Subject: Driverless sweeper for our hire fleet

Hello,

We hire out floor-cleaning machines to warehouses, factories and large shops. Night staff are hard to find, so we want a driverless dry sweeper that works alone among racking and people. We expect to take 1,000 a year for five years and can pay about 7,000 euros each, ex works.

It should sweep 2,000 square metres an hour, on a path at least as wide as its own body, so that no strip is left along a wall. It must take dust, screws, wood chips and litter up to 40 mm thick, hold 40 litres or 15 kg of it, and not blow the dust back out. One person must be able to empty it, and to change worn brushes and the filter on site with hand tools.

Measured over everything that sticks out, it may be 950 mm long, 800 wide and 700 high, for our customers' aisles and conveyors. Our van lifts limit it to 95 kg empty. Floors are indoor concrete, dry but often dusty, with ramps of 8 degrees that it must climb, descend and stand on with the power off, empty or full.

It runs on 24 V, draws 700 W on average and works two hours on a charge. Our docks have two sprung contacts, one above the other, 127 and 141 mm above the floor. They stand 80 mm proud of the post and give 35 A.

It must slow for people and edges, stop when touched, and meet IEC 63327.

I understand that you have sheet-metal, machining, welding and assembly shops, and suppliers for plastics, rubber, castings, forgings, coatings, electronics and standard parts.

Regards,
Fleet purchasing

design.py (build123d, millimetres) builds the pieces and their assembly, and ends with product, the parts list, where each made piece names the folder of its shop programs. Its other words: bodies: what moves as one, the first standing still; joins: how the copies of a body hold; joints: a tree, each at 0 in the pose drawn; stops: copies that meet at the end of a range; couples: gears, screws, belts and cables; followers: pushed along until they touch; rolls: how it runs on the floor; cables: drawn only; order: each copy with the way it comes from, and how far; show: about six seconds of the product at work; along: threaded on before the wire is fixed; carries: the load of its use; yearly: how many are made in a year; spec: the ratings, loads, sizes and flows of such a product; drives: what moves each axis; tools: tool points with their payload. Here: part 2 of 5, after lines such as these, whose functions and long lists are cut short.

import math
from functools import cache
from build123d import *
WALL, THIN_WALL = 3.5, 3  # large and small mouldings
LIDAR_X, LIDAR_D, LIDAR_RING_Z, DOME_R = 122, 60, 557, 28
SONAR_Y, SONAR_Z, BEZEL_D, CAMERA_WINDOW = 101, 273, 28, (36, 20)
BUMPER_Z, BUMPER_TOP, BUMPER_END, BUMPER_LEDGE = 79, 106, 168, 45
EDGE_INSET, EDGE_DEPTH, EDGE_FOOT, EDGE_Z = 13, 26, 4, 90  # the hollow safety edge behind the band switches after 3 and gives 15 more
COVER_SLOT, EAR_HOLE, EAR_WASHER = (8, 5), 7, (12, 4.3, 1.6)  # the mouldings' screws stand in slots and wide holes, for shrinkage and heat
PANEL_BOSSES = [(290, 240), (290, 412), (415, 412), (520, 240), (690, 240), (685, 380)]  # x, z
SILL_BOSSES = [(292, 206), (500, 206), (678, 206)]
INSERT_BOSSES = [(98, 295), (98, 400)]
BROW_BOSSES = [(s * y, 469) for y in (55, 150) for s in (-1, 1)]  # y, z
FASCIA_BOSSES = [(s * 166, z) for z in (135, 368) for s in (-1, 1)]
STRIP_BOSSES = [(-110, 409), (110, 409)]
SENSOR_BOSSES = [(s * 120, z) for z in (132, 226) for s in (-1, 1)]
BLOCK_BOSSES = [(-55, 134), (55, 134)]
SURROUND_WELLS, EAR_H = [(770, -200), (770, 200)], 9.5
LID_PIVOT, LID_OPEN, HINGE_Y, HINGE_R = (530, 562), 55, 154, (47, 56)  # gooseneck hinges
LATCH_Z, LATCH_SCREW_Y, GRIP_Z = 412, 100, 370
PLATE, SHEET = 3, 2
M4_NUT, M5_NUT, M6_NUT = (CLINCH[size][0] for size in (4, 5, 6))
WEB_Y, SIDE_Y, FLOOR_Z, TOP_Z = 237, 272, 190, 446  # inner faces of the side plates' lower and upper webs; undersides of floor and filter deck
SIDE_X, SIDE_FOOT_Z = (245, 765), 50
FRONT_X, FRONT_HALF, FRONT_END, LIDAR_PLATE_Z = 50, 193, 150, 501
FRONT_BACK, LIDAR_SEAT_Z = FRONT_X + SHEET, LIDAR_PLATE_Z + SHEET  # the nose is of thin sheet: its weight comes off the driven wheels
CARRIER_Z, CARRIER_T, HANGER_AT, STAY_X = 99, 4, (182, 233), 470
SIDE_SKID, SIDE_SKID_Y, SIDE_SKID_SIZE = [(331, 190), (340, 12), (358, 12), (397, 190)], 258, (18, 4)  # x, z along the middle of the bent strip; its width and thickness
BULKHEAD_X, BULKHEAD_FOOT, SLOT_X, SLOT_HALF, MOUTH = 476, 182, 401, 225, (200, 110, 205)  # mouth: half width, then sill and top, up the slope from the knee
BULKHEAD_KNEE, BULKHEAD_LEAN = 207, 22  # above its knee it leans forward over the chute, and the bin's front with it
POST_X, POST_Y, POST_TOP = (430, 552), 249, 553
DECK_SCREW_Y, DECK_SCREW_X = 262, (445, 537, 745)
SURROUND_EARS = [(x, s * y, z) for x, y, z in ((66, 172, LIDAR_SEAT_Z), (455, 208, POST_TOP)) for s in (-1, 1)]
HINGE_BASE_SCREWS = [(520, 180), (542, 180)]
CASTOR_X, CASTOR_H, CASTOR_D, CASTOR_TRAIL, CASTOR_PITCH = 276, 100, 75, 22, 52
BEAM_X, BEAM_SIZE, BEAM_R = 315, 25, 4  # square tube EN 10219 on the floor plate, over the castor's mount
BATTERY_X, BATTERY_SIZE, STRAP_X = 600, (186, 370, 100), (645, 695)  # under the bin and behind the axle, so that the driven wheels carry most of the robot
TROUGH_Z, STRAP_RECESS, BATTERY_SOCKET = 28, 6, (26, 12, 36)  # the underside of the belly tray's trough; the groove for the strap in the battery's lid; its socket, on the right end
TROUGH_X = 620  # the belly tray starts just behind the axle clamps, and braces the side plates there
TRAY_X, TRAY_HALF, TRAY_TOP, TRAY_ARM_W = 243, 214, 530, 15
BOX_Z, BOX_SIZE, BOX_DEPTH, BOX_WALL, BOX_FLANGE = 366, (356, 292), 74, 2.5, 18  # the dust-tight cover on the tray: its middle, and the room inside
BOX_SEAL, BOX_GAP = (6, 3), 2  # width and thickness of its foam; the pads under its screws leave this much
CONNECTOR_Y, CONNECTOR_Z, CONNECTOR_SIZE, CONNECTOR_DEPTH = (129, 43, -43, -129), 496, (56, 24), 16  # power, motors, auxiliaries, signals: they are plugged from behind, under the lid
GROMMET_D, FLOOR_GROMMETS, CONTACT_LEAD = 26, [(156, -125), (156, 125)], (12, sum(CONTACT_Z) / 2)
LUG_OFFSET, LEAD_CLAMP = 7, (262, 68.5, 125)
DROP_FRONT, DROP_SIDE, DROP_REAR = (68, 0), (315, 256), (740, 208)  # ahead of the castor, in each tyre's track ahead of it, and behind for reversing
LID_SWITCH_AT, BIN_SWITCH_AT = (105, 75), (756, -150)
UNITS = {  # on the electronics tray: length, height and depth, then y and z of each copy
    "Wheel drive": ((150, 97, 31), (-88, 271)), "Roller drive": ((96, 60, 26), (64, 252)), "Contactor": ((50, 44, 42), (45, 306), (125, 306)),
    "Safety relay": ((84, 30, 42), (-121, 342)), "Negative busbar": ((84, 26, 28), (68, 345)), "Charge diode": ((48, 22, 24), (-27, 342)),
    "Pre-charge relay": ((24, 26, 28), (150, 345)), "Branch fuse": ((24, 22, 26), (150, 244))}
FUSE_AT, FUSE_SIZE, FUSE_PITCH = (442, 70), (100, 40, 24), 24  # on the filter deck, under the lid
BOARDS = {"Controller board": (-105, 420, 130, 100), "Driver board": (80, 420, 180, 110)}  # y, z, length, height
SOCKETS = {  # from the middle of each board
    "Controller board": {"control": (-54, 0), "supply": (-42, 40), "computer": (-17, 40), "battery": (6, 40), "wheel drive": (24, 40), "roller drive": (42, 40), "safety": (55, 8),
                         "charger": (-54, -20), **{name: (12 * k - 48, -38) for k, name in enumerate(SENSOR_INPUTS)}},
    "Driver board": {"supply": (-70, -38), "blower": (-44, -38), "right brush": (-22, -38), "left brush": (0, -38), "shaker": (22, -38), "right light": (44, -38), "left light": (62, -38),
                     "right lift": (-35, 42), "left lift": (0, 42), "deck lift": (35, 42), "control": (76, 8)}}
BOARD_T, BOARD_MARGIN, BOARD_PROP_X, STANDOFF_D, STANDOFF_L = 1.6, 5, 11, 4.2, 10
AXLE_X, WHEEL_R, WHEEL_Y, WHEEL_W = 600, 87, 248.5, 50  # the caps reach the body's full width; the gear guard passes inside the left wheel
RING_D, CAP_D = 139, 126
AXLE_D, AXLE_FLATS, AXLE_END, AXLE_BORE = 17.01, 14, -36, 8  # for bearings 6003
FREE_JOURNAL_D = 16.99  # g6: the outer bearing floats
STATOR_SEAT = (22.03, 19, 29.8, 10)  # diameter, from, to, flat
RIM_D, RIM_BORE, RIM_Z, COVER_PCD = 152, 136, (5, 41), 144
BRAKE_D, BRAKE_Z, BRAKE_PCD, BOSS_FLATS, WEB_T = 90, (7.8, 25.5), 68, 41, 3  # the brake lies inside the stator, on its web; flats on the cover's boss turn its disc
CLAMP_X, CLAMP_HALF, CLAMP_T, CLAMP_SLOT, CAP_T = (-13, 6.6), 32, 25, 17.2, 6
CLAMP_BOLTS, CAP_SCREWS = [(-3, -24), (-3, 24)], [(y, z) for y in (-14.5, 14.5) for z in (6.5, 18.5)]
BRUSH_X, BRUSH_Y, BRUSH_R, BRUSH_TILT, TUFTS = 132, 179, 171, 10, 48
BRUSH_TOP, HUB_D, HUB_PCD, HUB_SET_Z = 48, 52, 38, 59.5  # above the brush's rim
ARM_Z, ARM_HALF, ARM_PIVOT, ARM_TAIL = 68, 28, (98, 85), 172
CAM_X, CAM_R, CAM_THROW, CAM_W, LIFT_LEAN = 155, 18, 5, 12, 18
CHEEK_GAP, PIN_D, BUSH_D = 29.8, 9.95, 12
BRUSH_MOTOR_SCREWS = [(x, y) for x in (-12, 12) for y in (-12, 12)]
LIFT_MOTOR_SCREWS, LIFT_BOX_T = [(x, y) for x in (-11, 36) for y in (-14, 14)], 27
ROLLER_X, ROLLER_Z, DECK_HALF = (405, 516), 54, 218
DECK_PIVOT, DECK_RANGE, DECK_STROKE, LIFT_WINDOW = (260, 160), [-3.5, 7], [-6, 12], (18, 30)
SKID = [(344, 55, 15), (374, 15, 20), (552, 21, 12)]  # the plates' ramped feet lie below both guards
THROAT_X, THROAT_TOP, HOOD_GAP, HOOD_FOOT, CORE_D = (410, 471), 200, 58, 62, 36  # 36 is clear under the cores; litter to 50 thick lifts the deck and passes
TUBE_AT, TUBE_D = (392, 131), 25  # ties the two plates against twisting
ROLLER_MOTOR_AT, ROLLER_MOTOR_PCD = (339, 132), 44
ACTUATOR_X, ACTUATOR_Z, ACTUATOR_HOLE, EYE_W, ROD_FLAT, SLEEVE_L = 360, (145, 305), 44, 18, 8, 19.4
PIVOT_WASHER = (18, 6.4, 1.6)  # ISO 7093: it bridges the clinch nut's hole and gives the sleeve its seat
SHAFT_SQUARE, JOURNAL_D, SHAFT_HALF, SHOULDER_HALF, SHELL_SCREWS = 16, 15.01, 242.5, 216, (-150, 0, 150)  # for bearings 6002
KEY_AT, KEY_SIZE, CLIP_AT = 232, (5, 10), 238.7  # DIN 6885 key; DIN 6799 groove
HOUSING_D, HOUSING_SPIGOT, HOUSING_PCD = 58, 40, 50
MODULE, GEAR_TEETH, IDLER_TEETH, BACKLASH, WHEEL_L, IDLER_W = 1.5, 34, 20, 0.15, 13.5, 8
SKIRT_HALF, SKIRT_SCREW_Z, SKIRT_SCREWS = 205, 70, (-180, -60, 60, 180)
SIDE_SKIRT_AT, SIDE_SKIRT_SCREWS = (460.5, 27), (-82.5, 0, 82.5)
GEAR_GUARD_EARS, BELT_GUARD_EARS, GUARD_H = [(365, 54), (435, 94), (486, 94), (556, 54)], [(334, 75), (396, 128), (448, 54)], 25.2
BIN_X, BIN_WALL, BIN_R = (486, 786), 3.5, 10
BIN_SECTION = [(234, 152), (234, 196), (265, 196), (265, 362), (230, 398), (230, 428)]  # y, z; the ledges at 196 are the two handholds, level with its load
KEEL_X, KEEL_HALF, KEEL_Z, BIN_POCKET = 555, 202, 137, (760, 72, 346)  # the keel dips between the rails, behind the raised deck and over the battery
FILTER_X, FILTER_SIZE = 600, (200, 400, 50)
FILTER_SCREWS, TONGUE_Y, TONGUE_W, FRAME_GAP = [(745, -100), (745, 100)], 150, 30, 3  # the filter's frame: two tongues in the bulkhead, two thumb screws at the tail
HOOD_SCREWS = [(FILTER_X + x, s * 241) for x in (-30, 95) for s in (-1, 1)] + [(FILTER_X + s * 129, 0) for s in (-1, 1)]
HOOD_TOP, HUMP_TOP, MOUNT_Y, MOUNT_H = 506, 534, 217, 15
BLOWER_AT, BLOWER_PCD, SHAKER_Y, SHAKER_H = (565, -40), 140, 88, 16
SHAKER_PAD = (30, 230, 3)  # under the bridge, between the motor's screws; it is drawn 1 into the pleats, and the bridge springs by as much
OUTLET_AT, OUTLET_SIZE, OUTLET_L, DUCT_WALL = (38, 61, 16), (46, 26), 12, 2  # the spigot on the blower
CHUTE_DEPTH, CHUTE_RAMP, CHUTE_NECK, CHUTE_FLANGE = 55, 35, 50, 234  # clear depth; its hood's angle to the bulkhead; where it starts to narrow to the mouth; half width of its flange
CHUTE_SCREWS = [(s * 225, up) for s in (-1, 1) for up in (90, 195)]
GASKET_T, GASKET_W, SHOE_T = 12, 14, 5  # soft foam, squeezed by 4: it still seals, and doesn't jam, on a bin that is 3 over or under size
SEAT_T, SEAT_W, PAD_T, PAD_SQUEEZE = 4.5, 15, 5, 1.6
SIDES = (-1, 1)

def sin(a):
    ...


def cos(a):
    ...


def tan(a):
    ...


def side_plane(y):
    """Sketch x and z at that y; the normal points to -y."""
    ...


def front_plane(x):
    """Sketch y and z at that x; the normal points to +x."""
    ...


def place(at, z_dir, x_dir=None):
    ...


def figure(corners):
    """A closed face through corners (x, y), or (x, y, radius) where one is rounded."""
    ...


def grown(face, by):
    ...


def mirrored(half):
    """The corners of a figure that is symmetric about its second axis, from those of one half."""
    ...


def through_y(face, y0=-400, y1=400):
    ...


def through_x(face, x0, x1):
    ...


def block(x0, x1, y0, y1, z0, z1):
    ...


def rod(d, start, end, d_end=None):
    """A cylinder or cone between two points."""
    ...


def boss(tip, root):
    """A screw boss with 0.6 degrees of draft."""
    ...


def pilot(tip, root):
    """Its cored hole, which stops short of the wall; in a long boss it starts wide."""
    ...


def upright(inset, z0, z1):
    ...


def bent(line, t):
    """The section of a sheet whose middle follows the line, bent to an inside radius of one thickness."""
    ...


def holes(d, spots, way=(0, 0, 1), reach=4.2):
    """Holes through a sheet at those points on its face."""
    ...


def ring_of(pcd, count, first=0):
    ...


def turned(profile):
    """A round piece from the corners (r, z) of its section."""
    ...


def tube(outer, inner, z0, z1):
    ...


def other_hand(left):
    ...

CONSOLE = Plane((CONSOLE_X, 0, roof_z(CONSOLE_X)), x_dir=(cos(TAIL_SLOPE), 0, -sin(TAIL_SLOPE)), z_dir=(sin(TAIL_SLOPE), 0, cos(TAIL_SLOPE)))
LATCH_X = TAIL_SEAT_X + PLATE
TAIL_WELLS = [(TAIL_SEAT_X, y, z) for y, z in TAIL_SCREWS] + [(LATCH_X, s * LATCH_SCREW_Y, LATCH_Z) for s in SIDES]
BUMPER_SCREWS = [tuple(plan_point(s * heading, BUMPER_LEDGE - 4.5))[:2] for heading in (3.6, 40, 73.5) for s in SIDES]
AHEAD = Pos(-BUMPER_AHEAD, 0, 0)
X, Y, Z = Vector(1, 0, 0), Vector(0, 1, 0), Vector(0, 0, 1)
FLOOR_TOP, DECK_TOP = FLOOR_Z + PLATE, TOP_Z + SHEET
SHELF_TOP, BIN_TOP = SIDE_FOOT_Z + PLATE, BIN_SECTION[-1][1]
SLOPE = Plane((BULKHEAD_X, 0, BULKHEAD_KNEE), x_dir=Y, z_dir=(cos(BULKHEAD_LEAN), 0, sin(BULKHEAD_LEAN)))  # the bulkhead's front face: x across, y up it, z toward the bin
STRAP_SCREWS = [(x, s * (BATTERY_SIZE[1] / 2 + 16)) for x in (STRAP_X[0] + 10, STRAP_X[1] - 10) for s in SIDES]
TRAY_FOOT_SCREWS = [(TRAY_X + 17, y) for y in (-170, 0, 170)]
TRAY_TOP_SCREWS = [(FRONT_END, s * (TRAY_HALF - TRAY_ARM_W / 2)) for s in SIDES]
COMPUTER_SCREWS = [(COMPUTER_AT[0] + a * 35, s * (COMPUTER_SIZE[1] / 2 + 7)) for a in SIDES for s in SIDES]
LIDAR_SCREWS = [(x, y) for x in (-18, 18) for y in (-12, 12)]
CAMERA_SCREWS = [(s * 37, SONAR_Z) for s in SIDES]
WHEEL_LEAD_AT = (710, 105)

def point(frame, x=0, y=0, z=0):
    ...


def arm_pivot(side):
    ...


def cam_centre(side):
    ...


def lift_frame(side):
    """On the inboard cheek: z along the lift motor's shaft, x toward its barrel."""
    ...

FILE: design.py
@cache
def make_left_side_plate():
    low, up = -WEB_Y - PLATE / 2, -SIDE_Y - PLATE / 2
    with BuildPart() as plate:
        add(through_x(bent([(low, SIDE_FOOT_Z), (low, FLOOR_Z - PLATE / 2), (up, FLOOR_Z - PLATE / 2), (up, TOP_Z - PLATE / 2), (-247, TOP_Z - PLATE / 2)], PLATE), *SIDE_X))
        with BuildSketch(side_plane(-WEB_Y + 1)):  # open over the roller deck
            add(figure([(200, 0), (200, 142), (274, 142, 6), (286, 173, 6), (565, 173, 12), (580, 130, 20), (580, 0)]))
            with Locations((AXLE_X, WHEEL_R)):
                Circle(10)
            with Locations(WHEEL_LEAD_AT):
                Circle(GROMMET_D / 2)
            with Locations(*[(AXLE_X + x, WHEEL_R + z) for x, z in CLAMP_BOLTS]):
                Circle(4.5)
            with Locations(DECK_PIVOT):
                Circle(BUSH_D / 2)
        extrude(amount=PLATE + 2, mode=Mode.SUBTRACT)
        with BuildSketch(side_plane(-SIDE_Y + 1)):
            for x0, x1, z0, z1 in ((408, 462, 222, 392), (505, 660, 262, 410), (268, 325, 262, 392)):
                with Locations(((x0 + x1) / 2, (z0 + z1) / 2)):
                    RectangleRounded(x1 - x0, z1 - z0, 15)
            with Locations(*PANEL_BOSSES, *SILL_BOSSES):
                SlotOverall(*COVER_SLOT)
        extrude(amount=PLATE + 2, mode=Mode.SUBTRACT)
        add(holes(M5_NUT, [(x, -DECK_SCREW_Y, TOP_Z) for x in DECK_SCREW_X]) + holes(12.5, [(DROP_SIDE[0], -DROP_SIDE[1], FLOOR_Z)]), mode=Mode.SUBTRACT)
    return plate.part


def make_right_side_plate():
    return other_hand(make_left_side_plate())


ACTUATOR_Y = -DECK_HALF + PIVOT_WASHER[2] + EYE_W / 2 + 0.2


def make_floor_plate():
    half = [(FRONT_BACK, 172), (70, 205), (105, 220), (150, 238), (SIDE_X[0], 255), (SIDE_X[0] + 10, 262), (BULKHEAD_X + 5, 262), (BULKHEAD_X + 5, SLOT_HALF), (SLOT_X, SLOT_HALF, 3)]
    with BuildPart() as floor:
        with BuildSketch(Plane.XY.offset(FLOOR_Z)):
            add(figure(half + [(c[0], -c[1], *c[2:]) for c in half[::-1]]))
            for d, spots in ((66, [(BRUSH_X - 29, s * BRUSH_Y) for s in SIDES]), (ACTUATOR_HOLE, [(ACTUATOR_X, ACTUATOR_Y)]), (GROMMET_D, FLOOR_GROMMETS),
                             (M5_NUT, TRAY_FOOT_SCREWS), (M4_NUT, COMPUTER_SCREWS)):
                with Locations(*spots):
                    Circle(d / 2, mode=Mode.SUBTRACT)
            with Locations(*[(DROP_SIDE[0], s * (DROP_SIDE[1] + 7)) for s in SIDES]):  # room for the drop sensors' nuts
                RectangleRounded(28, 40, 10, mode=Mode.SUBTRACT)
        extrude(amount=PLATE)
    return floor.part


def make_front_plate():
    x, y = FRONT_X + SHEET / 2, FRONT_HALF + SHEET / 2
    with BuildPart() as plate:
        with BuildSketch(Plane.XY.offset(CARRIER_Z + CARRIER_T)):
            add(bent([(FRONT_END, -y), (x, -y), (x, y), (FRONT_END, y)], SHEET))
        extrude(amount=LIDAR_PLATE_Z - CARRIER_Z - CARRIER_T)
        add([block(0, 200, s * 178, s * 220, 0, 270) for s in SIDES], mode=Mode.SUBTRACT)  # room for the brush motors
        with BuildSketch(front_plane(FRONT_X)):
            for d, spots in ((4.5, BLOCK_BOSSES), (12.5, [(s * SONAR_Y, SONAR_Z) for s in SIDES]), (GROMMET_D, [CONTACT_LEAD]), (3, CAMERA_SCREWS)):
                with Locations(*spots):
                    Circle(d / 2)
            with Locations(*BROW_BOSSES, *FASCIA_BOSSES, *STRIP_BOSSES, *SENSOR_BOSSES):
                SlotOverall(*COVER_SLOT)
            for z, size, corner in ((SONAR_Z, CAMERA_WINDOW, 4), (346, (290, 96), 15), (438, (250, 36), 15), (226, (190, 44), 15)):
                with Locations((0, z)):
                    RectangleRounded(*size, corner)
        extrude(amount=SHEET, mode=Mode.SUBTRACT)
        with BuildSketch(side_plane(0)):
            with Locations(*INSERT_BOSSES):
                SlotOverall(*COVER_SLOT, rotation=90)
            for z, height in ((347, 70), (450, 64)):
                with Locations((102, z)):
                    RectangleRounded(60, height, 15)
        extrude(amount=FRONT_HALF + SHEET, both=True, mode=Mode.SUBTRACT)
    return plate.part


def make_lidar_plate():
    with BuildPart() as plate:
        with BuildSketch(Plane.XY.offset(LIDAR_PLATE_Z)):
            half = [(FRONT_X, FRONT_HALF + SHEET, 2 * SHEET), (115, FRONT_HALF + SHEET), (FRONT_END - 10, TRAY_HALF + 2, 4), (FRONT_END + 10, TRAY_HALF + 2, 4)]
            add(figure(half + [(c[0], -c[1], *c[2:]) for c in half[::-1]]))
            for d, spots in ((3.4, [(LIDAR_X + x, y) for x, y in LIDAR_SCREWS]), (18, [(LIDAR_X, 0)]), (12.5, [LID_SWITCH_AT]), (M4_NUT, [e[:2] for e in SURROUND_EARS[:2]] + TRAY_TOP_SCREWS)):
                with Locations(*spots):
                    Circle(d / 2, mode=Mode.SUBTRACT)
        extrude(amount=SHEET)
    return plate.part


def make_bumper_carrier():
    with BuildPart() as carrier:
        add(AHEAD * upright(EDGE_INSET + EDGE_DEPTH, CARRIER_Z, CARRIER_Z + CARRIER_T))
        add(upright(BUMPER_LEDGE + 2, 0, 200), mode=Mode.SUBTRACT)
        add(block(HANGER_AT[0] + 15, 900, -400, 400, 0, 200), mode=Mode.SUBTRACT)
        with BuildSketch(Plane.XY.offset(CARRIER_Z)):
            add(figure([(44, -180), (62, -186), (62, -40), (84, -18, 8), (84, 18, 8), (62, 40), (62, 186), (44, 180)]))
        extrude(amount=CARRIER_T)
        add(holes(4, [(x, y, CARRIER_Z) for x, y in BUMPER_SCREWS], reach=CARRIER_T), mode=Mode.SUBTRACT)
        add(holes(12.5, [(*DROP_FRONT, CARRIER_Z)], reach=CARRIER_T), mode=Mode.SUBTRACT)
    return carrier.part


@cache
def make_bumper_hanger():
    with BuildPart() as hanger:
        Box(24, FLOOR_Z - CARRIER_Z - CARRIER_T, PLATE)
    return hanger.part


@cache
def make_sill_stay():
    """Hangs under the side plate's shelf and takes a kick on the sill."""
    with BuildPart() as stay:
        with BuildSketch():
            add(figure([(246, FLOOR_Z - PLATE), (268, FLOOR_Z - PLATE), (289, 165, 10), (289, 70, 3), (279, 70, 3), (273, 95), (250, 135)]))
        extrude(amount=PLATE / 2, both=True)
    return stay.part


@cache
def make_side_skid():
    """Hangs under the side plate's shelf and catches the robot when a front corner is pushed down. The deck's lift pin goes in between its legs."""
    width, t = SIDE_SKID_SIZE
    with BuildPart() as skid:
        add(through_y(bent(SIDE_SKID, t), -width / 2, width / 2))
        add(block(300, 420, -20, 20, FLOOR_Z - PLATE, FLOOR_Z + 20), mode=Mode.SUBTRACT)
    return skid.part


def mouth(by=0):
    half, sill, top = MOUTH
    return figure(mirrored([(half + by, sill - by, 10 + by), (half + by, top + by, 10 + by)]))


def leaning(x, top):
    """The knee and the top of a line that rises at that x behind the bulkhead, and follows its slope."""
    knee = BULKHEAD_KNEE + (x - BULKHEAD_X) * tan(BULKHEAD_LEAN / 2)
    return [(x, knee), (x - (top - knee) * tan(BULKHEAD_LEAN), top)]


def make_bulkhead():
    """Its top turns back over the bin, and ends in a lip that carries the filter's frame."""
    x, top = BULKHEAD_X + SHEET / 2, BIN_TOP + 4 + SHEET / 2
    with BuildPart() as wall:
        add(through_y(bent([(x, BULKHEAD_FOOT), *leaning(x, top), (x, top), (x, TOP_Z)], SHEET)))
        with BuildSketch(front_plane(BULKHEAD_X + SHEET)):
            add(figure(mirrored([(SLOT_HALF - 1, BULKHEAD_FOOT), (SLOT_HALF - 1, FLOOR_TOP), (SIDE_Y - 4, FLOOR_TOP), (SIDE_Y, FLOOR_TOP + 5), (SIDE_Y, TOP_Z - 8), (SIDE_Y - 5, TOP_Z - PLATE),
                                 (241, TOP_Z - PLATE), (241, TOP_Z)])))
            with Locations((-TONGUE_Y, TOP_Z), (TONGUE_Y, TOP_Z)):
                Rectangle(TONGUE_W + 1, 2 * (FRAME_GAP + SHEET), mode=Mode.SUBTRACT)
        extrude(amount=-BULKHEAD_X, mode=Mode.INTERSECT)
        with BuildSketch(SLOPE):
            add(mouth())
            with Locations(*CHUTE_SCREWS):
                SlotOverall(*COVER_SLOT)
        extrude(amount=SHEET, mode=Mode.SUBTRACT)
    return wall.part


def make_belly_tray():
    """Ties the side plates. The battery lies in its trough; its two shelves carry the strap and the rear drop sensors."""
    y, z, trough = WEB_Y - PLATE / 2, SIDE_FOOT_Z + PLATE / 2, BATTERY_SIZE[1] / 2 + 2 + PLATE / 2
    with BuildPart() as tray:
        add(through_x(bent(mirrored([(-y, z + 15.5), (-y, z), (-trough, z), (-trough, TROUGH_Z + PLATE / 2)]), PLATE), TROUGH_X, SIDE_X[1] - 5))
        add(holes(12.5, [(DROP_REAR[0], s * DROP_REAR[1], z) for s in SIDES]) + holes(M5_NUT, [(*at, z) for at in STRAP_SCREWS]), mode=Mode.SUBTRACT)
    return tray.part


RAIL_SIZE, RAIL_L = 30, 180  # it runs on over the axle clamp, to the side plate's edge


@cache
def make_bin_rail():
    with BuildPart() as rail:
        with BuildSketch(front_plane(-RAIL_L / 2)):
            Polygon((0, 0), (RAIL_SIZE, 0), (RAIL_SIZE, PLATE), (PLATE, PLATE), (PLATE, RAIL_SIZE), (0, RAIL_SIZE), align=None)
        extrude(amount=RAIL_L)
    return rail.part


CASTOR_SCREWS = [(a * CASTOR_PITCH / 2, b * CASTOR_PITCH / 2) for a in SIDES for b in SIDES]


def make_castor_mount():
    z = CASTOR_H + PLATE / 2
    with BuildPart() as mount:
        add(through_x(bent([(-62, FLOOR_Z), (-62, z), (62, z), (62, FLOOR_Z)], PLATE), CASTOR_X - 42, CASTOR_X + 42))
        add(holes(M6_NUT, [(CASTOR_X + x, y, z) for x, y in CASTOR_SCREWS]), mode=Mode.SUBTRACT)
        add(holes(3, [(LEAD_CLAMP[0], 62, LEAD_CLAMP[2] + 9)], Y), mode=Mode.SUBTRACT)
    return mount.part


def make_floor_beam():
    """Leads the castor's load, and its twist at a threshold, to the side plates."""
    with BuildPart() as beam:
        with BuildSketch():
            RectangleRounded(BEAM_SIZE, BEAM_SIZE, BEAM_R)
            RectangleRounded(BEAM_SIZE - 2 * SHEET, BEAM_SIZE - 2 * SHEET, BEAM_R - SHEET, mode=Mode.SUBTRACT)
        extrude(amount=WEB_Y + PLATE, both=True)
    return beam.part


def cheek(screw_hole):
    pivot, cam = arm_pivot(1), cam_centre(1)
    with BuildPart() as plate:
        with BuildSketch(Plane.XZ):
            add(figure([(pivot.X - 20, FLOOR_Z), (pivot.X - 17, pivot.Z - 18, 12), (cam.X + 26, pivot.Z - 18, 10), (cam.X + 26, FLOOR_Z)]))
            with Locations((pivot.X, pivot.Z), (cam.X, cam.Z)):
                Circle(BUSH_D / 2, mode=Mode.SUBTRACT)
            with Locations(*[(p.X, p.Z) for p in (point(lift_frame(1), *s) for s in LIFT_MOTOR_SCREWS)]):
                Circle(screw_hole / 2, mode=Mode.SUBTRACT)
        extrude(amount=PLATE / 2, both=True)
    return plate.part


@cache
def make_brush_cheek():
    return cheek(3.4)


@cache
def make_outer_cheek():
    """The lift motor's screws and their driver pass through it."""
    return cheek(9)


def make_actuator_bracket():
    """A channel whose two legs stand on the floor plate and lie against the side plate."""
    y, z, (x0, x1) = -DECK_HALF - PLATE / 2, ACTUATOR_Z[1], (ACTUATOR_X - 27, ACTUATOR_X + 27)
    with BuildPart() as bracket:
        with BuildSketch(Plane.XY.offset(FLOOR_TOP)):
            add(bent([(x0, -SIDE_Y), (x0, y), (x1, y), (x1, -SIDE_Y)], PLATE))
        extrude(amount=z + 25 - FLOOR_TOP)
        add(block(x0 - 5, x1 + 5, -DECK_HALF - 2 * PLATE - 1, 0, 0, z - 15), mode=Mode.SUBTRACT)  # room for the actuator
        add(holes(M6_NUT, [(ACTUATOR_X, y, z)], Y), mode=Mode.SUBTRACT)
    return bracket.part


def make_battery_tray():
    x0, x1, z = BATTERY_X - SHEET - 1, BATTERY_X + BATTERY_SIZE[0] + SHEET / 2, TROUGH_Z + PLATE + SHEET / 2
    with BuildPart() as tray:
        add(through_y(bent([(x0 + 1.5, z + 24), (x0 + 1.5, z), (x1 + 0.5, z), (x1 + 0.5, z + 24)], SHEET), -140, 140))
    return tray.part


# ---------------------------------------------------------------- sheet pieces that are screwed on
BATTERY_Z = TROUGH_Z + PLATE + SHEET
PAD_Z = BATTERY_Z + BATTERY_SIZE[2] - STRAP_RECESS - PAD_SQUEEZE


def make_battery_strap():
    y, top, foot = BATTERY_SIZE[1] / 2 + 3, PAD_Z + PAD_T + SHEET / 2, SHELF_TOP + SHEET / 2
    with BuildPart() as strap:
        add(through_x(bent([(-y - 24, foot), (-y, foot), (-y, top), (y, top), (y, foot), (y + 24, foot)], SHEET), *STRAP_X))
        add(holes(5.5, [(x, y, foot) for x, y in STRAP_SCREWS]), mode=Mode.SUBTRACT)
    return strap.part


def make_battery_pad():
    with BuildPart() as pad:
        with BuildSketch():
            RectangleRounded(STRAP_X[1] - STRAP_X[0] - 4, BATTERY_SIZE[1] - 40, 3)
        extrude(amount=PAD_T)
    return pad.part


@cache
def make_left_roof_post():
    y, foot, top = -POST_Y - PLATE / 2, DECK_TOP + PLATE / 2, POST_TOP - PLATE / 2
    with BuildPart() as post:
        add(through_x(bent([(-SIDE_Y - 1, foot), (y, foot), (y, top), (-HINGE_Y - 8, top)], PLATE), *POST_X))
        add(holes(5.5, [(x, -DECK_SCREW_Y, foot) for x in DECK_SCREW_X[:2]]), mode=Mode.SUBTRACT)
        add(holes(M4_NUT, [SURROUND_EARS[2], *((x, -y, top) for x, y in HINGE_BASE_SCREWS)]), mode=Mode.SUBTRACT)
        add(holes(50, [(sum(POST_X) / 2, y, (foot + top) / 2)], Y), mode=Mode.SUBTRACT)
    return post.part


def make_right_roof_post():
    return other_hand(make_left_roof_post())


def tray_frame(y, z):
    """On the front face of the electronics tray: x toward the robot's left, y up, z forward."""
    return place((TRAY_X, y, z), -X, -Y)


def unit_frames(name):
    return [tray_frame(*at) for at in UNITS[name][1:]]


def unit_screws(name):
    return [(s * (UNITS[name][0][0] / 2 + 6), 0) for s in SIDES]


FUSE_FRAME, BOX = place((*FUSE_AT, DECK_TOP), Z, Y), tray_frame(0, BOX_Z)
FUSE_SCREWS = [(s * (FUSE_SIZE[0] / 2 + 6), 0) for s in SIDES]
BOX_SCREWS = [(s * (BOX_SIZE[0] / 2 + 11.5), y) for s in SIDES for y in (-120, 0, 120)] + [(0, s * (BOX_SIZE[1] / 2 + 11.5)) for s in SIDES]
CONNECTORS = [place((TRAY_X + PLATE, y, CONNECTOR_Z), X, Y) for y in CONNECTOR_Y]
CONNECTOR_SCREWS = [(s * (CONNECTOR_SIZE[0] / 2 + 7), 0) for s in SIDES]


def board_screws(name):
    length, height = BOARDS[name][2:]
    columns = [BOARD_MARGIN - length / 2, length / 2 - BOARD_MARGIN] + [BOARD_PROP_X] * (length > 150)
    return [(x, s * (height / 2 - BOARD_MARGIN)) for x in columns for s in SIDES]


def make_electronics_tray():
    """With its cover it makes a closed box, which is wired on the bench and lifts out through the lid's opening. It is the drives' heat sink: their 40 W of loss warm it by about 20 K."""
    x, foot, top, inner = TRAY_X + PLATE / 2, FLOOR_TOP + PLATE / 2, LIDAR_SEAT_Z + PLATE / 2, TRAY_HALF - TRAY_ARM_W
    with BuildPart() as tray:
        add(through_y(bent([(TRAY_X + 27, foot), (x, foot), (x, top), (FRONT_END - 10, top)], PLATE), -TRAY_HALF, TRAY_HALF))
        add(block(100, 260, -inner, inner, top - 12, TRAY_TOP), mode=Mode.SUBTRACT)  # two arms reach over to the lidar plate
        add(through_x(figure(mirrored([(inner - PLATE, top - 12), (inner - PLATE, TRAY_TOP, 8)])), TRAY_X, TRAY_X + PLATE))
        with BuildSketch(front_plane(TRAY_X)):
            with Locations(*[(y, CONNECTOR_Z) for y in CONNECTOR_Y]):
                RectangleRounded(CONNECTOR_SIZE[0] + 0.6, CONNECTOR_SIZE[1] + 0.6, 2)
        extrude(amount=PLATE, mode=Mode.SUBTRACT)
        add(holes(5.5, [(x, y, foot) for x, y in TRAY_FOOT_SCREWS]), mode=Mode.SUBTRACT)
        add(holes(4.5, [(x, y, top) for x, y in TRAY_TOP_SCREWS]), mode=Mode.SUBTRACT)
        add(holes(M4_NUT, [point(at, *s) for name in UNITS for at in unit_frames(name) for s in unit_screws(name)] + [point(BOX, *s) for s in BOX_SCREWS]
                  + [point(at, *s) for at in CONNECTORS for s in CONNECTOR_SCREWS], X), mode=Mode.SUBTRACT)
        add(holes(STANDOFF_D, [point(tray_frame(*BOARDS[name][:2]), *s) for name in BOARDS for s in board_screws(name)], X), mode=Mode.SUBTRACT)
    return tray.part


def box_body(wall):
    out = BOX_WALL - wall
    with BuildPart() as body:
        with BuildSketch(Plane.XY.offset(BOX_GAP - wall)):
            RectangleRounded(BOX_SIZE[0] + 2 * out, BOX_SIZE[1] + 2 * out, 10 + out)
        extrude(amount=BOX_DEPTH + BOX_WALL - BOX_GAP, taper=1)
        fillet(body.edges().group_by(Axis.Z)[-1], 3 + out)
    return body.part


def make_electronics_cover():
    with BuildPart() as cover:
        add(box_body(0))
        with BuildSketch(Plane.XY.offset(BOX_GAP)):
            RectangleRounded(BOX_SIZE[0] + 2 * BOX_FLANGE, BOX_SIZE[1] + 2 * BOX_FLANGE, 10 + BOX_FLANGE)
        extrude(amount=BOX_WALL)
        add(box_body(BOX_WALL), mode=Mode.SUBTRACT)
        add([rod(8.6, (x, y, 0), (x, y, BOX_GAP), 9) for x, y in BOX_SCREWS])
        add(holes(5, [(x, y, BOX_GAP) for x, y in BOX_SCREWS]), mode=Mode.SUBTRACT)
    return cover.part


def make_cover_gasket():
    return gasket(*BOX_SIZE, *BOX_SEAL)


def bare_board(name):
    with BuildPart() as board:
        with BuildSketch():
            Rectangle(*BOARDS[name][2:])
            with Locations(*board_screws(name)):
                Circle(1.6, mode=Mode.SUBTRACT)
        extrude(amount=BOARD_T)
    return board.part


def make_controller_board():
    return bare_board("Controller board")


def make_driver_board():
    x, y = SOCKETS["Driver board"]["supply"]
    with BuildPart() as board:
        add(bare_board("Driver board"))
        add(holes(3, [(x + s * 6.17, y + 3.18) for s in SIDES]), mode=Mode.SUBTRACT)  # the pegs of a Mega-Fit header
    return board.part


# ---------------------------------------------------------------- bin and air path
LATCH_CAM_Z = (-23.3, -20)

def make_latch_plate():
    """Bridges the bin's pocket and carries the latch; its flange is the handle."""
    x, foot = LATCH_X - PLATE / 2, GRIP_Z + 21.5
    with BuildPart() as plate:
        add(through_y(bent([(LATCH_X - 16, foot), (x, foot), (x, LATCH_Z + 21)], PLATE), -LATCH_SCREW_Y - 14, LATCH_SCREW_Y + 14))
        add([block(700, 800, s * (BIN_POCKET[1] - 6), s * 200, 0, foot + 5.5) for s in SIDES], mode=Mode.SUBTRACT)
        add(holes(19.3, [(x, 0, LATCH_Z)], X) + holes(5.5, [(x, s * LATCH_SCREW_Y, LATCH_Z) for s in SIDES], X), mode=Mode.SUBTRACT)
    return plate.part


def make_filter_deck():
    with BuildPart() as deck:
        with BuildSketch(Plane.XY.offset(TOP_Z)):
            add(figure([(420, -SIDE_Y, 8), (786, -SIDE_Y, 22), (786, SIDE_Y, 22), (420, SIDE_Y, 8)]))
            with Locations((FILTER_X, 0)):
                RectangleRounded(FILTER_SIZE[0] + 2, FILTER_SIZE[1] + 2, 2, mode=Mode.SUBTRACT)
            keep = LATCH_X + LATCH_CAM_Z[1] + 0.2  # the latch's keeper; its ramp draws the bin onto the gasket
            add(figure([(keep - 6, -12, 1), (keep, -12, 1), (keep, 10), (keep + 3.5, 40, 1), (keep - 6, 40, 1)]), mode=Mode.SUBTRACT)
            for d, spots in ((5.5, [(x, s * DECK_SCREW_Y) for x in DECK_SCREW_X for s in SIDES]), (12.5, [BIN_SWITCH_AT]), (M5_NUT, FILTER_SCREWS),
                             (M4_NUT, HOOD_SCREWS + SURROUND_WELLS + [(FILTER_X, s * MOUNT_Y) for s in SIDES] + [tuple(point(FUSE_FRAME, *s))[:2] for s in FUSE_SCREWS])):
                with Locations(*spots):
                    Circle(d / 2, mode=Mode.SUBTRACT)
        extrude(amount=SHEET)
    return deck.part


FILTER_CLEAR = (FILTER_SIZE[0] - 18, FILTER_SIZE[1] - 18)
FRAME_Z = TOP_Z - FRAME_GAP - SHEET


def make_filter_frame():
    """It comes out with the filter, as a tray. Its flanges stiffen it, and keep the half-drawn bin from tipping."""
    y, z, front, rear = FILTER_SIZE[1] / 2 + 11, FRAME_Z + SHEET / 2, BULKHEAD_X + 6, FILTER_SCREWS[0][0] - 3
    with BuildPart() as frame:
        add(through_x(bent([(-y, BIN_TOP + 4), (-y, z), (y, z), (y, BIN_TOP + 4)], SHEET), front, rear))
        with BuildSketch(Plane.XY.offset(FRAME_Z)):
            with Locations((front, -TONGUE_Y), (front, TONGUE_Y)):
                RectangleRounded(20, TONGUE_W, 4)
            with Locations(*FILTER_SCREWS):
                RectangleRounded(24, 30, 6)
        extrude(amount=SHEET)
        with BuildSketch(Plane.XY.offset(FRAME_Z)):
            with Locations((FILTER_X, 0)):
                RectangleRounded(*FILTER_CLEAR, 10)
        extrude(amount=SHEET, mode=Mode.SUBTRACT)
        add(holes(5.5, [(*at, z) for at in FILTER_SCREWS]) + holes(10, [(*HOOD_SCREWS[-1], z)]), mode=Mode.SUBTRACT)
    return frame.part


def gasket(length, width, rim=GASKET_W, t=GASKET_T):
    with BuildPart() as ring:
        with BuildSketch():
            RectangleRounded(length + 2 * rim, width + 2 * rim, 10 + rim)
            RectangleRounded(length, width, 10, mode=Mode.SUBTRACT)
        extrude(amount=t)
    return ring.part


def make_filter_gasket():
    return gasket(*FILTER_CLEAR)


SHOE_RAMP = 10


def make_seal_shoe():
    """Hangs on the filter gasket and slides on the bin, so that the foam is only pressed, never rubbed. Its sides bridge the vent, and its ramp leads the bin in."""
    length, width = (size + 2 * GASKET_W for size in FILTER_CLEAR)
    with BuildPart() as shoe:
        with BuildSketch(Plane.XY.offset(SHOE_T)):
            RectangleRounded(length, width, 10 + GASKET_W)
        extrude(amount=-SHOE_T, taper=3)
        add(through_y(figure([(length / 2 - 3, 0), (length / 2 + SHOE_RAMP, SHOE_T - 1), (length / 2 + SHOE_RAMP + 0.1, SHOE_T), (length / 2 - 3, SHOE_T)]), 30 - width / 2, width / 2 - 30))
        with BuildSketch(Plane.XY.offset(SHOE_T)):
            RectangleRounded(*FILTER_CLEAR, 10)
        extrude(amount=-SHOE_T, taper=-25, mode=Mode.SUBTRACT)
    return shoe.part


def make_filter_seat():
    """Lies under both the filter's rim and the edge of the deck's opening."""
    return gasket(*(size - SEAT_W + 1 for size in FILTER_SIZE[:2]), SEAT_W, SEAT_T)


def make_mouth_gasket():
    return gasket(2 * MOUTH[0], MOUTH[2] - MOUTH[1])


FILTER_TOP = TOP_Z + FILTER_SIZE[2]
SHAKER_SCREWS = [(-19, 0), (19, 0)]


def make_shaker_bridge():
    y, top, foot = FILTER_SIZE[1] / 2 + 5, FILTER_TOP + PLATE / 2, DECK_TOP + MOUNT_H + PLATE / 2
    with BuildPart() as bridge:
        add(through_x(bent([(-MOUNT_Y - 9, foot), (-y, foot), (-y, top), (y, top), (y, foot), (MOUNT_Y + 9, foot)], PLATE), FILTER_X - 27, FILTER_X + 27))
        add(holes(4.5, [(FILTER_X, s * MOUNT_Y, foot) for s in SIDES]), mode=Mode.SUBTRACT)
        add(holes(3, [(FILTER_X + x, SHAKER_Y + y, top) for x, y in SHAKER_SCREWS]), mode=Mode.SUBTRACT)
    return bridge.part


def make_shaker_pad():
    """Passes the bridge's swing to the crests of the filter's pleats."""
    with BuildPart() as pad:
        with BuildSketch():
            RectangleRounded(*SHAKER_PAD[:2], 3)
        extrude(amount=SHAKER_PAD[2])
    return pad.part


BLOWER = Location((*BLOWER_AT, HUMP_TOP), (0, 0, -90))  # it blows toward the tail
BLOWER_SCREWS = ring_of(BLOWER_PCD, 3, 105)
SHAKER_LEAD_AT = (636, 100)


def hood_body(wall):
    with BuildPart() as body:
        with BuildSketch(Plane.XY.offset(DECK_TOP - 5)):
            with Locations((FILTER_X, 0)):
                RectangleRounded(236 - 2 * wall, 468 - 2 * wall, 16 - wall)
        extrude(amount=HOOD_TOP - DECK_TOP + 5 - wall, taper=1.5)
        fillet(body.edges().group_by(Axis.Z)[-1], 6 - wall)
        with BuildSketch(Plane.XY.offset(HOOD_TOP - 8)):
            with Locations((BLOWER_AT[0] + 3, 0)):
                RectangleRounded(162 - 2 * wall, 280 - 2 * wall, 20 - wall)
        extrude(amount=HUMP_TOP - HOOD_TOP + 8 - wall, taper=3)
        fillet(body.edges().group_by(Axis.Z)[-1], 6 - wall)
    return body.part


def make_filter_hood():
    with BuildPart() as hollow:
        add(hood_body(THIN_WALL))
        with BuildSketch(Plane.XY.offset(HOOD_TOP)):  # four ribs guide the filter in
            with Locations(*[(FILTER_X + s * (FILTER_SIZE[0] / 2 + 10.5), y) for s in SIDES for y in (-170, 170)]):
                Rectangle(20, 2.4)
        extrude(amount=DECK_TOP - HOOD_TOP + 3, taper=0.6, mode=Mode.SUBTRACT)
        with BuildSketch(Plane.XY.offset(HOOD_TOP)):  # their steps hold it down on its seat against the suction
            with Locations(*[(FILTER_X + s * FILTER_SIZE[0] / 2, y) for s in SIDES for y in (-170, 170)]):
                Rectangle(18, 2.4)
        extrude(amount=FILTER_TOP - HOOD_TOP, taper=0.6, mode=Mode.SUBTRACT)
    with BuildPart() as hood:
        add(hood_body(0))
        with BuildSketch(Plane.XY.offset(DECK_TOP)):
            with Locations((FILTER_X, 0)):
                RectangleRounded(272, 495, 20)
        extrude(amount=THIN_WALL)
        split(bisect_by=Plane.XY.offset(DECK_TOP), keep=Keep.TOP)
        add(hollow.part, mode=Mode.SUBTRACT)
        for x, y, _ in (point(BLOWER, *at) for at in BLOWER_SCREWS):
            add(boss((x, y, HUMP_TOP - 13), (x, y, HUMP_TOP - 1)))
            add(pilot((x, y, HUMP_TOP), (x, y, HUMP_TOP - 12.2)), mode=Mode.SUBTRACT)
        add(holes(60, [(*BLOWER_AT, HUMP_TOP)]) + holes(6, [(*SHAKER_LEAD_AT, HUMP_TOP)]) + holes(4.5, [(x, y, DECK_TOP) for x, y in HOOD_SCREWS]), mode=Mode.SUBTRACT)
    return hood.part


def duct_body(wall):
    start, (width, height) = point(BLOWER, *OUTLET_AT), OUTLET_SIZE
    with BuildPart() as body:
        for run, wider, taller in ((1 - wall, -0.4, -0.4), (OUTLET_L, 0, 0), (84, 66, 2.4)):
            with BuildSketch(front_plane(start.X + run)):
                with Locations((start.Y, start.Z)):
                    RectangleRounded(width + wider + 2 * (DUCT_WALL - wall), height + taller + 2 * (DUCT_WALL - wall), 3 + DUCT_WALL - wall)
        loft(ruled=True)
    return body.part


DUCT_END = CONSOLE.offset(0.4 - WALL)


def make_exhaust_duct():
    """A rubber funnel from the blower's spigot; its lip presses on the surround, round the slots."""
    with BuildPart() as duct:
        add(duct_body(0))
        add(duct_body(DUCT_WALL), mode=Mode.SUBTRACT)
        split(bisect_by=DUCT_END, keep=Keep.BOTTOM)
    return duct.part


def on_slope(x, z):
    """A place in the robot's side view, as the chute has it: up the slope, and toward the bin."""
    return tuple(SLOPE.to_local_coords(Vector(x, 0, z)))[1:]


def chute_body(wall):
    front, depth, top = SLOT_X - 2 + wall, CHUTE_DEPTH + THIN_WALL - wall, MOUTH[2] + (THIN_WALL - wall) / sin(CHUTE_RAMP)
    knee = (BULKHEAD_X - front - depth * cos(BULKHEAD_LEAN)) / sin(BULKHEAD_LEAN)
    with BuildPart() as body:
        with BuildSketch(Plane.XY.offset(5)):
            add(grown(figure(mirrored([(SLOT_HALF + 5, -70), (SLOT_HALF + 5, CHUTE_NECK), (MOUTH[0] + 5, MOUTH[1]), (MOUTH[0] + 5, MOUTH[2] + 30)])), -wall))
        extrude(amount=-100, taper=1.5)
        add(through_x(figure([on_slope(front, FLOOR_Z - 20), (knee, -depth, 40 + wall), (top - depth / tan(CHUTE_RAMP), -depth, 100 - wall), (top + 4 / tan(CHUTE_RAMP), 4), (-60, 4)]), -SIDE_Y, SIDE_Y),
            mode=Mode.INTERSECT)
    return body.part


def chute_room(behind=0, below=0):
    """Above the floor plate and ahead of the bulkhead."""
    foot, x = FLOOR_TOP + 0.3 - below, BULKHEAD_X + behind
    knee, top = leaning(x, TOP_Z)
    return through_x(figure([on_slope(TRAY_X, foot), on_slope(x, foot), (*on_slope(*knee), 3), on_slope(*top), on_slope(TRAY_X, TOP_Z)]), -SIDE_Y, SIDE_Y)


def make_chute():
    """It lies on the bulkhead's slope. Its flat hood glances the dirt into the mouth."""
    with BuildPart() as chute:
        add(chute_body(0))
        with BuildSketch():
            add(figure(mirrored([(CHUTE_FLANGE, 2), (CHUTE_FLANGE, MOUTH[2] + 18, 10)])))
        extrude(amount=-THIN_WALL)
        add(chute_room(), mode=Mode.INTERSECT)
        add(chute_body(THIN_WALL), mode=Mode.SUBTRACT)
        add([boss((*at, -14), (*at, -1)) for at in CHUTE_SCREWS])  # its screws are driven from the bin's side
        add([pilot((*at, 0), (*at, -13.5)) for at in CHUTE_SCREWS], mode=Mode.SUBTRACT)
    return chute.part


BIN_FRONT = SLOPE.offset(BIN_X[0] - BULKHEAD_X)


@cache
def bin_body():
    """It holds 45 litres."""
    floor, (knee, nose) = BIN_SECTION[0][1], leaning(BIN_X[0], BIN_TOP)
    dip = floor - KEEL_Z
    with BuildPart() as body:
        add(through_x(figure(mirrored([(KEEL_HALF - dip, KEEL_Z), (KEEL_HALF, floor), *BIN_SECTION])), nose[0], BIN_X[1]))
        add(through_y(figure([nose, knee, (BIN_X[0], floor), (KEEL_X, floor), (KEEL_X + dip, KEEL_Z), (BIN_X[1], KEEL_Z), (BIN_X[1], BIN_TOP)])), mode=Mode.INTERSECT)
        add(block(BIN_POCKET[0], 800, -BIN_POCKET[1], BIN_POCKET[1], BIN_POCKET[2], 500), mode=Mode.SUBTRACT)  # room for the latch and a hand
        fillet(body.edges(), BIN_R)
    return body.part


BIN_VENT = (FILTER_CLEAR[0] - 6, FILTER_CLEAR[1] - 6)
RIVET_NUT_D, RIVET_NUT_HEAD, BIN_MAGNET_SEAT = 7, 1, (*BIN_SWITCH_AT, BIN_TOP)


def make_bin():
    with BuildPart() as tank:
        add(bin_body())
        add(bin_body().solid().offset_3d(None, -BIN_WALL), mode=Mode.SUBTRACT)
        with BuildSketch(BIN_FRONT):
            add(mouth())
        extrude(amount=BIN_WALL + 1, mode=Mode.SUBTRACT)
        with BuildSketch(Plane.XY.offset(BIN_TOP)):
            with Locations((FILTER_X, 0)):
                RectangleRounded(*BIN_VENT, 10)
        extrude(amount=-BIN_WALL - 1, mode=Mode.SUBTRACT)
        add(holes(RIVET_NUT_D, [(BIN_X[1], y, z) for _, y, z in TAIL_WELLS], X, BIN_WALL + 1), mode=Mode.SUBTRACT)
        add(holes(RIVET_NUT_D, [BIN_MAGNET_SEAT], Z, BIN_WALL + 1), mode=Mode.SUBTRACT)
    return tank.part


# ---------------------------------------------------------------- hub wheels: z points outward from the wheel's inner face
COVER_SCREWS = ring_of(COVER_PCD, 6)
COVER_Z = (RIM_Z[0] - 4, RIM_Z[1] + 4)
CLAMP_FACE = WEB_Y - WHEEL_Y
AXLE_PROFILE = [(AXLE_D / 2 - 0.8, AXLE_END), (AXLE_D / 2, AXLE_END + 0.8), (AXLE_D / 2, 16), (11, 16), (11, 17), (13.5, 17), (13.5, STATOR_SEAT[1]), (STATOR_SEAT[0] / 2, STATOR_SEAT[1]),
                (STATOR_SEAT[0] / 2, STATOR_SEAT[2] - 0.5), (STATOR_SEAT[0] / 2 - 0.5, STATOR_SEAT[2]), (FREE_JOURNAL_D / 2, STATOR_SEAT[2]), (FREE_JOURNAL_D / 2, 39.2), (AXLE_D / 2 - 0.8, 40)]
AXLE_BORE_END, AXLE_LEAD_Z, LEAD_SLOT = 27, 26, (16.2, 29.1, 6.2)  # from, to, width: the cable bends out through this slot at 3 diameters, and is potted in it with silicone
BRAKE_SCREWS = ring_of(BRAKE_PCD, 3, 0)


@cache
def make_wheel_axle():
    with BuildPart() as axle:
        add(turned([(AXLE_BORE / 2, AXLE_END), *AXLE_PROFILE, (0, AXLE_PROFILE[-1][1]), (0, AXLE_BORE_END + AXLE_BORE / 2 * tan(20)), (AXLE_BORE / 2, AXLE_BORE_END)]))
        add([block(s * AXLE_FLATS / 2, s * 20, -20, 20, AXLE_END, CLAMP_FACE) for s in SIDES], mode=Mode.SUBTRACT)
        add(block(STATOR_SEAT[3], 20, -20, 20, STATOR_SEAT[1], STATOR_SEAT[2] + 1), mode=Mode.SUBTRACT)
        with BuildSketch(front_plane(0)):
            SlotCenterPoint((0, sum(LEAD_SLOT[:2]) / 2), (0, LEAD_SLOT[1] - LEAD_SLOT[2] / 2), LEAD_SLOT[2])
        extrude(amount=-20, mode=Mode.SUBTRACT)
    return axle.part


RIM_THREAD = 10


@cache
def make_wheel_rim():
    (z0, z1), r, bore = RIM_Z, RIM_D / 2, RIM_BORE / 2
    with BuildPart() as rim:
        add(turned([(bore + 0.5, z0), (r - 0.5, z0), (r, z0 + 0.5), (r, z1 - 0.5), (r - 0.5, z1), (bore + 0.5, z1), (bore, z1 - 0.5), (bore, z0 + 0.5)]))
        for z, way in ((z0, 1), (z1, -1)):
            add([rod(d, (x, y, z), (x, y, z + way * depth)) for x, y in COVER_SCREWS for d, depth in ((3, RIM_THREAD), (2.5, RIM_THREAD + 2))], mode=Mode.SUBTRACT)
    return rim.part


COVER_OUTSIDE = [(RIM_D / 2, 0), (RIM_D / 2, 4), (RIM_BORE / 2 - 0.02, 4), (RIM_BORE / 2 - 0.02, 5.5), (RIM_BORE / 2 - 0.52, 6), (22, 6), (22, 14.5), (21.5, 15)]
COVER_INSIDE = [(18, 15), (17.492, 14.5), (17.492, 5), (14, 5), (14, 0)]  # seats for a bearing 6003 (N7) and a 17 x 28 lip seal
BOSS_FLATS_Z = 7


@cache
def make_wheel_cover():
    with BuildPart() as cover:
        add(turned(COVER_OUTSIDE + COVER_INSIDE))
        add([block(s * BOSS_FLATS / 2, s * 30, -20, 20, BOSS_FLATS_Z, 20) for s in SIDES], mode=Mode.SUBTRACT)
        with Locations(Plane.XY.rotated((180, 0, 0))):
            with Locations(*COVER_SCREWS):
                CounterSinkHole(1.7, 3.4, 5, 90)
    return cover.part


@cache
def make_tyre():
    bore, lip = RIM_D / 2 + 0.05, RING_D / 2 + 0.2
    return turned([(bore, 1), (WHEEL_R, 1, 6), (WHEEL_R, WHEEL_W, 7), (lip, WHEEL_W, 1), (lip, COVER_Z[1]), (bore, COVER_Z[1])])


@cache
def make_wheel_ring():
    r, seat, z = RING_D / 2, CAP_D / 2 + 0.45, COVER_Z[1]
    return turned([(seat - 3, z), (seat + 2, z), (seat + 2.1, z + 2.8), (r - 2.1, z + 2.8), (r - 2, z), (r, z), (r - 0.15, WHEEL_W + 0.3, 1), (seat + 0.1, WHEEL_W + 0.3), (seat, z + 2), (seat - 3, z + 2)])


@cache
def make_wheel_cap():
    r, z, top = CAP_D / 2, COVER_Z[1], WHEEL_W + 1.5
    return turned([(0, top), (0, top - 2.5), (11.9, top - 2.5), (12.1, z - 4), (13.4, z - 4), (13.88, z - 3.4), (14.02, top - 2.6), (r - 2.5, z + 3), (r - 2.5, z + 2), (r, z + 2), (r - 0.1, top - 1.1, 1), (20, top)])


@cache
def make_axle_clamp():
    with BuildPart() as clamp:
        add(block(*CLAMP_X, -CLAMP_HALF, CLAMP_HALF, 0, CLAMP_T))
        add(block(-AXLE_FLATS / 2, 20, -CLAMP_SLOT / 2, CLAMP_SLOT / 2, 0, CLAMP_T), mode=Mode.SUBTRACT)
        add([rod(8, (x, y, 0), (x, y, CLAMP_T)) for x, y in CLAMP_BOLTS], mode=Mode.SUBTRACT)
        add([rod(6, (CLAMP_X[0], y, z), (CLAMP_X[1], y, z)) for y, z in CAP_SCREWS], mode=Mode.SUBTRACT)
    return clamp.part


@cache
def make_axle_cap():
    with BuildPart() as cap:
        with BuildSketch():
            with Locations((0, CLAMP_T / 2 - 0.5)):
                RectangleRounded(46, CLAMP_T + 1, 2)
            with Locations(*CAP_SCREWS):
                Circle(3.3, mode=Mode.SUBTRACT)
        extrude(amount=CAP_T)
    return cap.part


# ---------------------------------------------------------------- side brush units
HUB_SCREWS = ring_of(HUB_PCD, 3, 60)
HUB_PROFILE = [(9.5, -4), (10, -3.5), (10, 0), (HUB_D / 2, 0), (HUB_D / 2, 6), (11, 6), (11, 16.5), (10.5, 17)]


@cache
def make_brush_hub():
    with BuildPart() as hub:
        add(turned([(5, HUB_PROFILE[0][1]), *HUB_PROFILE, (5, HUB_PROFILE[-1][1])]))
        add([rod(5, (x, y, 0), (x, y, 6)) for x, y in HUB_SCREWS], mode=Mode.SUBTRACT)
        add(rod(5, (0, 0, HUB_SET_Z - BRUSH_TOP), (12, 0, HUB_SET_Z - BRUSH_TOP)), mode=Mode.SUBTRACT)
    return hub.part


@cache
def make_brush_arm():
    y, z, flat = ARM_HALF - PLATE / 2, ARM_Z + PLATE / 2, ARM_HALF - 2 * PLATE
    x, top = ARM_PIVOT[0], ARM_PIVOT[1] + 13
    with BuildPart() as arm:
        add(through_x(bent([(-y, top), (-y, z), (y, z), (y, top)], PLATE), 25, x + 16))
        add(through_y(figure([(25, 0), (25, top - 10), (x - 15, top), (x + 16, top, 12), (x + 16, 0)])), mode=Mode.INTERSECT)
        with BuildSketch(Plane.XY.offset(ARM_Z)):
            add(figure([(-25, -flat, 16), (ARM_TAIL, -flat, 5), (ARM_TAIL, flat, 5), (-25, flat, 16)]))
        extrude(amount=PLATE)
        add(holes(20.2, [(0, 0, z)]) + holes(4.5, [(*s, z) for s in BRUSH_MOTOR_SCREWS]) + holes(10, [(x, s * y, ARM_PIVOT[1]) for s in SIDES], Y), mode=Mode.SUBTRACT)
    return arm.part


PIN_GROOVE = (CHEEK_GAP + PLATE + 0.5, 1.05, 8)  # from the middle, width, diameter: DIN 6799
PIN_HALF = PIN_GROOVE[0] + 3.2


@cache
def make_arm_pin():
    at, width, d = PIN_GROOVE
    half = [(PIN_D / 2, at), (d / 2, at), (d / 2, at + width), (PIN_D / 2, at + width), (PIN_D / 2, PIN_HALF - 0.6), (PIN_D / 2 - 0.6, PIN_HALF), (0, PIN_HALF)]
    return turned([(r, -z) for r, z in half[::-1]] + half)


@cache
def make_lift_cam():
    with BuildPart() as cam:
        with BuildSketch():
            with Locations((CAM_THROW, 0)):
                Circle(CAM_R)
            Circle(4, mode=Mode.SUBTRACT)
        extrude(amount=CAM_W / 2, both=True)
        add(rod(4, (0, 0, 0), (-CAM_R, 0, 0)), mode=Mode.SUBTRACT)
    return cam.part


# ---------------------------------------------------------------- roller deck
HOUSING_SCREWS = ring_of(HOUSING_PCD, 3, 90)
IDLER_X = [ROLLER_X[0] + MODULE * (GEAR_TEETH + IDLER_TEETH) / 2 + k * MODULE * IDLER_TEETH for k in (0, 1)]
STUD_HOLE = 4.1  # a close fit on the M4 screw keeps the gears' centres
HOOD_X = (ROLLER_X[0] - HOOD_GAP, ROLLER_X[1] + HOOD_GAP)
MOTOR_SCREWS = ring_of(ROLLER_MOTOR_PCD, 4, 45)
BELT_HEADING = math.degrees(math.atan2(ROLLER_MOTOR_AT[1] - ROLLER_Z, ROLLER_MOTOR_AT[0] - ROLLER_X[0]))


def deck_plate(round_holes, slots=(), windows=()):
    (px, pz), top = DECK_PIVOT, ROLLER_Z + HOOD_GAP + 2
    with BuildPart() as plate:
        with BuildSketch():
            add(figure([(px - 15, pz - 15, 14), (290, 100, 20), *SKID, (HOOD_X[1] + 1, HOOD_FOOT), (HOOD_X[1] + 2, 82), (HOOD_X[1] - 30, top),
                        (THROAT_X[1] + 1, top, 3), (THROAT_X[1] + 1, THROAT_TOP), (THROAT_X[0] - 1, THROAT_TOP), (THROAT_X[0] - 1, pz + 12.3, 3), (px - 15, pz + 15, 14)]))
            with Locations(*[(x, ROLLER_Z) for x in ROLLER_X]):  # the shafts go in from the side, and the housings close the holes
                Circle(HOUSING_SPIGOT / 2 + 0.1, mode=Mode.SUBTRACT)
                with Locations(*HOUSING_SCREWS):
                    Circle(1.5, mode=Mode.SUBTRACT)
            for d, spots in (*round_holes, (3, [(SIDE_SKIRT_AT[0] + x, SIDE_SKIRT_AT[1]) for x in SIDE_SKIRT_SCREWS])):
                with Locations(*spots):
                    Circle(d / 2, mode=Mode.SUBTRACT)
            for d, spots in slots:  # the belt is tensioned in these
                with Locations(*spots):
                    SlotCenterToCenter(4, d, rotation=BELT_HEADING, mode=Mode.SUBTRACT)
            for at in windows:
                with Locations(at):
                    RectangleRounded(*LIFT_WINDOW, 3, align=(Align.CENTER, Align.MAX), mode=Mode.SUBTRACT)
        extrude(amount=PLATE / 2, both=True)
    return plate.part


def make_gear_plate():
    return deck_plate([(M6_NUT, [DECK_PIVOT]), (STUD_HOLE, [(x, ROLLER_Z) for x in IDLER_X]), (3, GEAR_GUARD_EARS)], windows=[(ACTUATOR_X - 1, ACTUATOR_Z[0] + 5)])


def make_belt_plate():
    x, z = ROLLER_MOTOR_AT
    return deck_plate([(M6_NUT, [DECK_PIVOT]), (3, BELT_GUARD_EARS)], [(25.2, [(x, z)]), (4.5, [(x + a, z + b) for a, b in MOTOR_SCREWS])])


def make_deck_tube():
    return tube(TUBE_D, TUBE_D - 2 * SHEET, -DECK_HALF, DECK_HALF)


def roller_hood(x, throat, inward):
    top = ROLLER_Z + HOOD_GAP
    with BuildPart() as hood:
        add(through_y(bent([(x, HOOD_FOOT), (x, top - 32), (x + inward * 32, top), (throat, top), (throat, THROAT_TOP)], SHEET), -DECK_HALF, DECK_HALF))
        add(holes(M4_NUT, [(x, y, SKIRT_SCREW_Z) for y in SKIRT_SCREWS], X), mode=Mode.SUBTRACT)
    return hood.part


def make_front_hood():
    return roller_hood(HOOD_X[0], THROAT_X[0], 1)


def make_rear_hood():
    return roller_hood(HOOD_X[1], THROAT_X[1], -1)


def strip(below, slits=0):
    """Across the deck, with its screw holes on the x axis."""
    with BuildPart() as piece:
        with BuildSketch():
            with Locations((0, (9 - below) / 2)):
                RectangleRounded(2 * SKIRT_HALF, 9 + below, 2)
            with Locations(*[(x, 0) for x in SKIRT_SCREWS]):
                Circle(2.25, mode=Mode.SUBTRACT)
            if slits:  # the flap's fingers lift for bottles and cups
                with Locations((0, -below)):
                    with GridLocations(2 * SKIRT_HALF / (slits + 1), 1, slits, 1):
                        SlotOverall(2 * (below - 14), 3, rotation=90, mode=Mode.SUBTRACT)
        extrude(amount=SHEET)
    return piece.part


@cache
def make_skirt_strip():
    return strip(9)


def make_front_flap():
    return strip(SKIRT_SCREW_Z - 12, slits=7)


def make_rear_skirt():
    return strip(SKIRT_SCREW_Z - 2)


def side_strip(length, below):
    with BuildPart() as piece:
        with BuildSketch():
            with Locations((0, (6 - below) / 2)):
                RectangleRounded(length, 6 + below, 3)
            with Locations(*[(x, 0) for x in SIDE_SKIRT_SCREWS]):
                Circle(1.7, mode=Mode.SUBTRACT)
        extrude(amount=SHEET)
    return piece.part


@cache
def make_side_skirt():
    return side_strip(222, SIDE_SKIRT_AT[1] - 2)


@cache
def make_side_strip():
    return side_strip(180, 6)


SHAFT_END = [(JOURNAL_D / 2, SHOULDER_HALF), (JOURNAL_D / 2, CLIP_AT), (6, CLIP_AT), (6, CLIP_AT + 1.35), (JOURNAL_D / 2, CLIP_AT + 1.35), (JOURNAL_D / 2, SHAFT_HALF - 0.5), (JOURNAL_D / 2 - 0.5, SHAFT_HALF)]
KEY_DEPTH = 3


@cache
def make_roller_shaft():
    with BuildPart() as shaft:
        Box(SHAFT_SQUARE, SHAFT_SQUARE, 2 * SHOULDER_HALF)
        for s in SIDES:
            add(turned([(r, s * z) for r, z in [(0, SHOULDER_HALF), *SHAFT_END, (0, SHAFT_HALF)]]))
        with BuildSketch(front_plane(JOURNAL_D / 2 - KEY_DEPTH)):
            with Locations((0, -KEY_AT), (0, KEY_AT)):
                SlotOverall(KEY_SIZE[1], KEY_SIZE[0], rotation=90)
        extrude(amount=5, mode=Mode.SUBTRACT)
        add(holes(5.5, [(0, 0, z) for z in SHELL_SCREWS], Y, SHAFT_SQUARE), mode=Mode.SUBTRACT)
    return shaft.part


HOUSING_OUTSIDE = [(HOUSING_SPIGOT / 2 - 0.5, -8), (HOUSING_SPIGOT / 2, -7.5), (HOUSING_SPIGOT / 2, 0), (HOUSING_D / 2, 0), (HOUSING_D / 2, 4)]
HOUSING_INSIDE = [(16.5, 4), (16.005, 3.5), (16.005, -5.5), (13.5, -5.5), (13.5, -8)]  # H7 seat for a bearing 6002, with 0.5 of float for the welded deck


@cache
def make_bearing_housing():
    with BuildPart() as housing:
        add(turned(HOUSING_OUTSIDE + HOUSING_INSIDE))
        add(holes(3.4, [(x, y, 2) for x, y in HOUSING_SCREWS], reach=2), mode=Mode.SUBTRACT)
    return housing.part
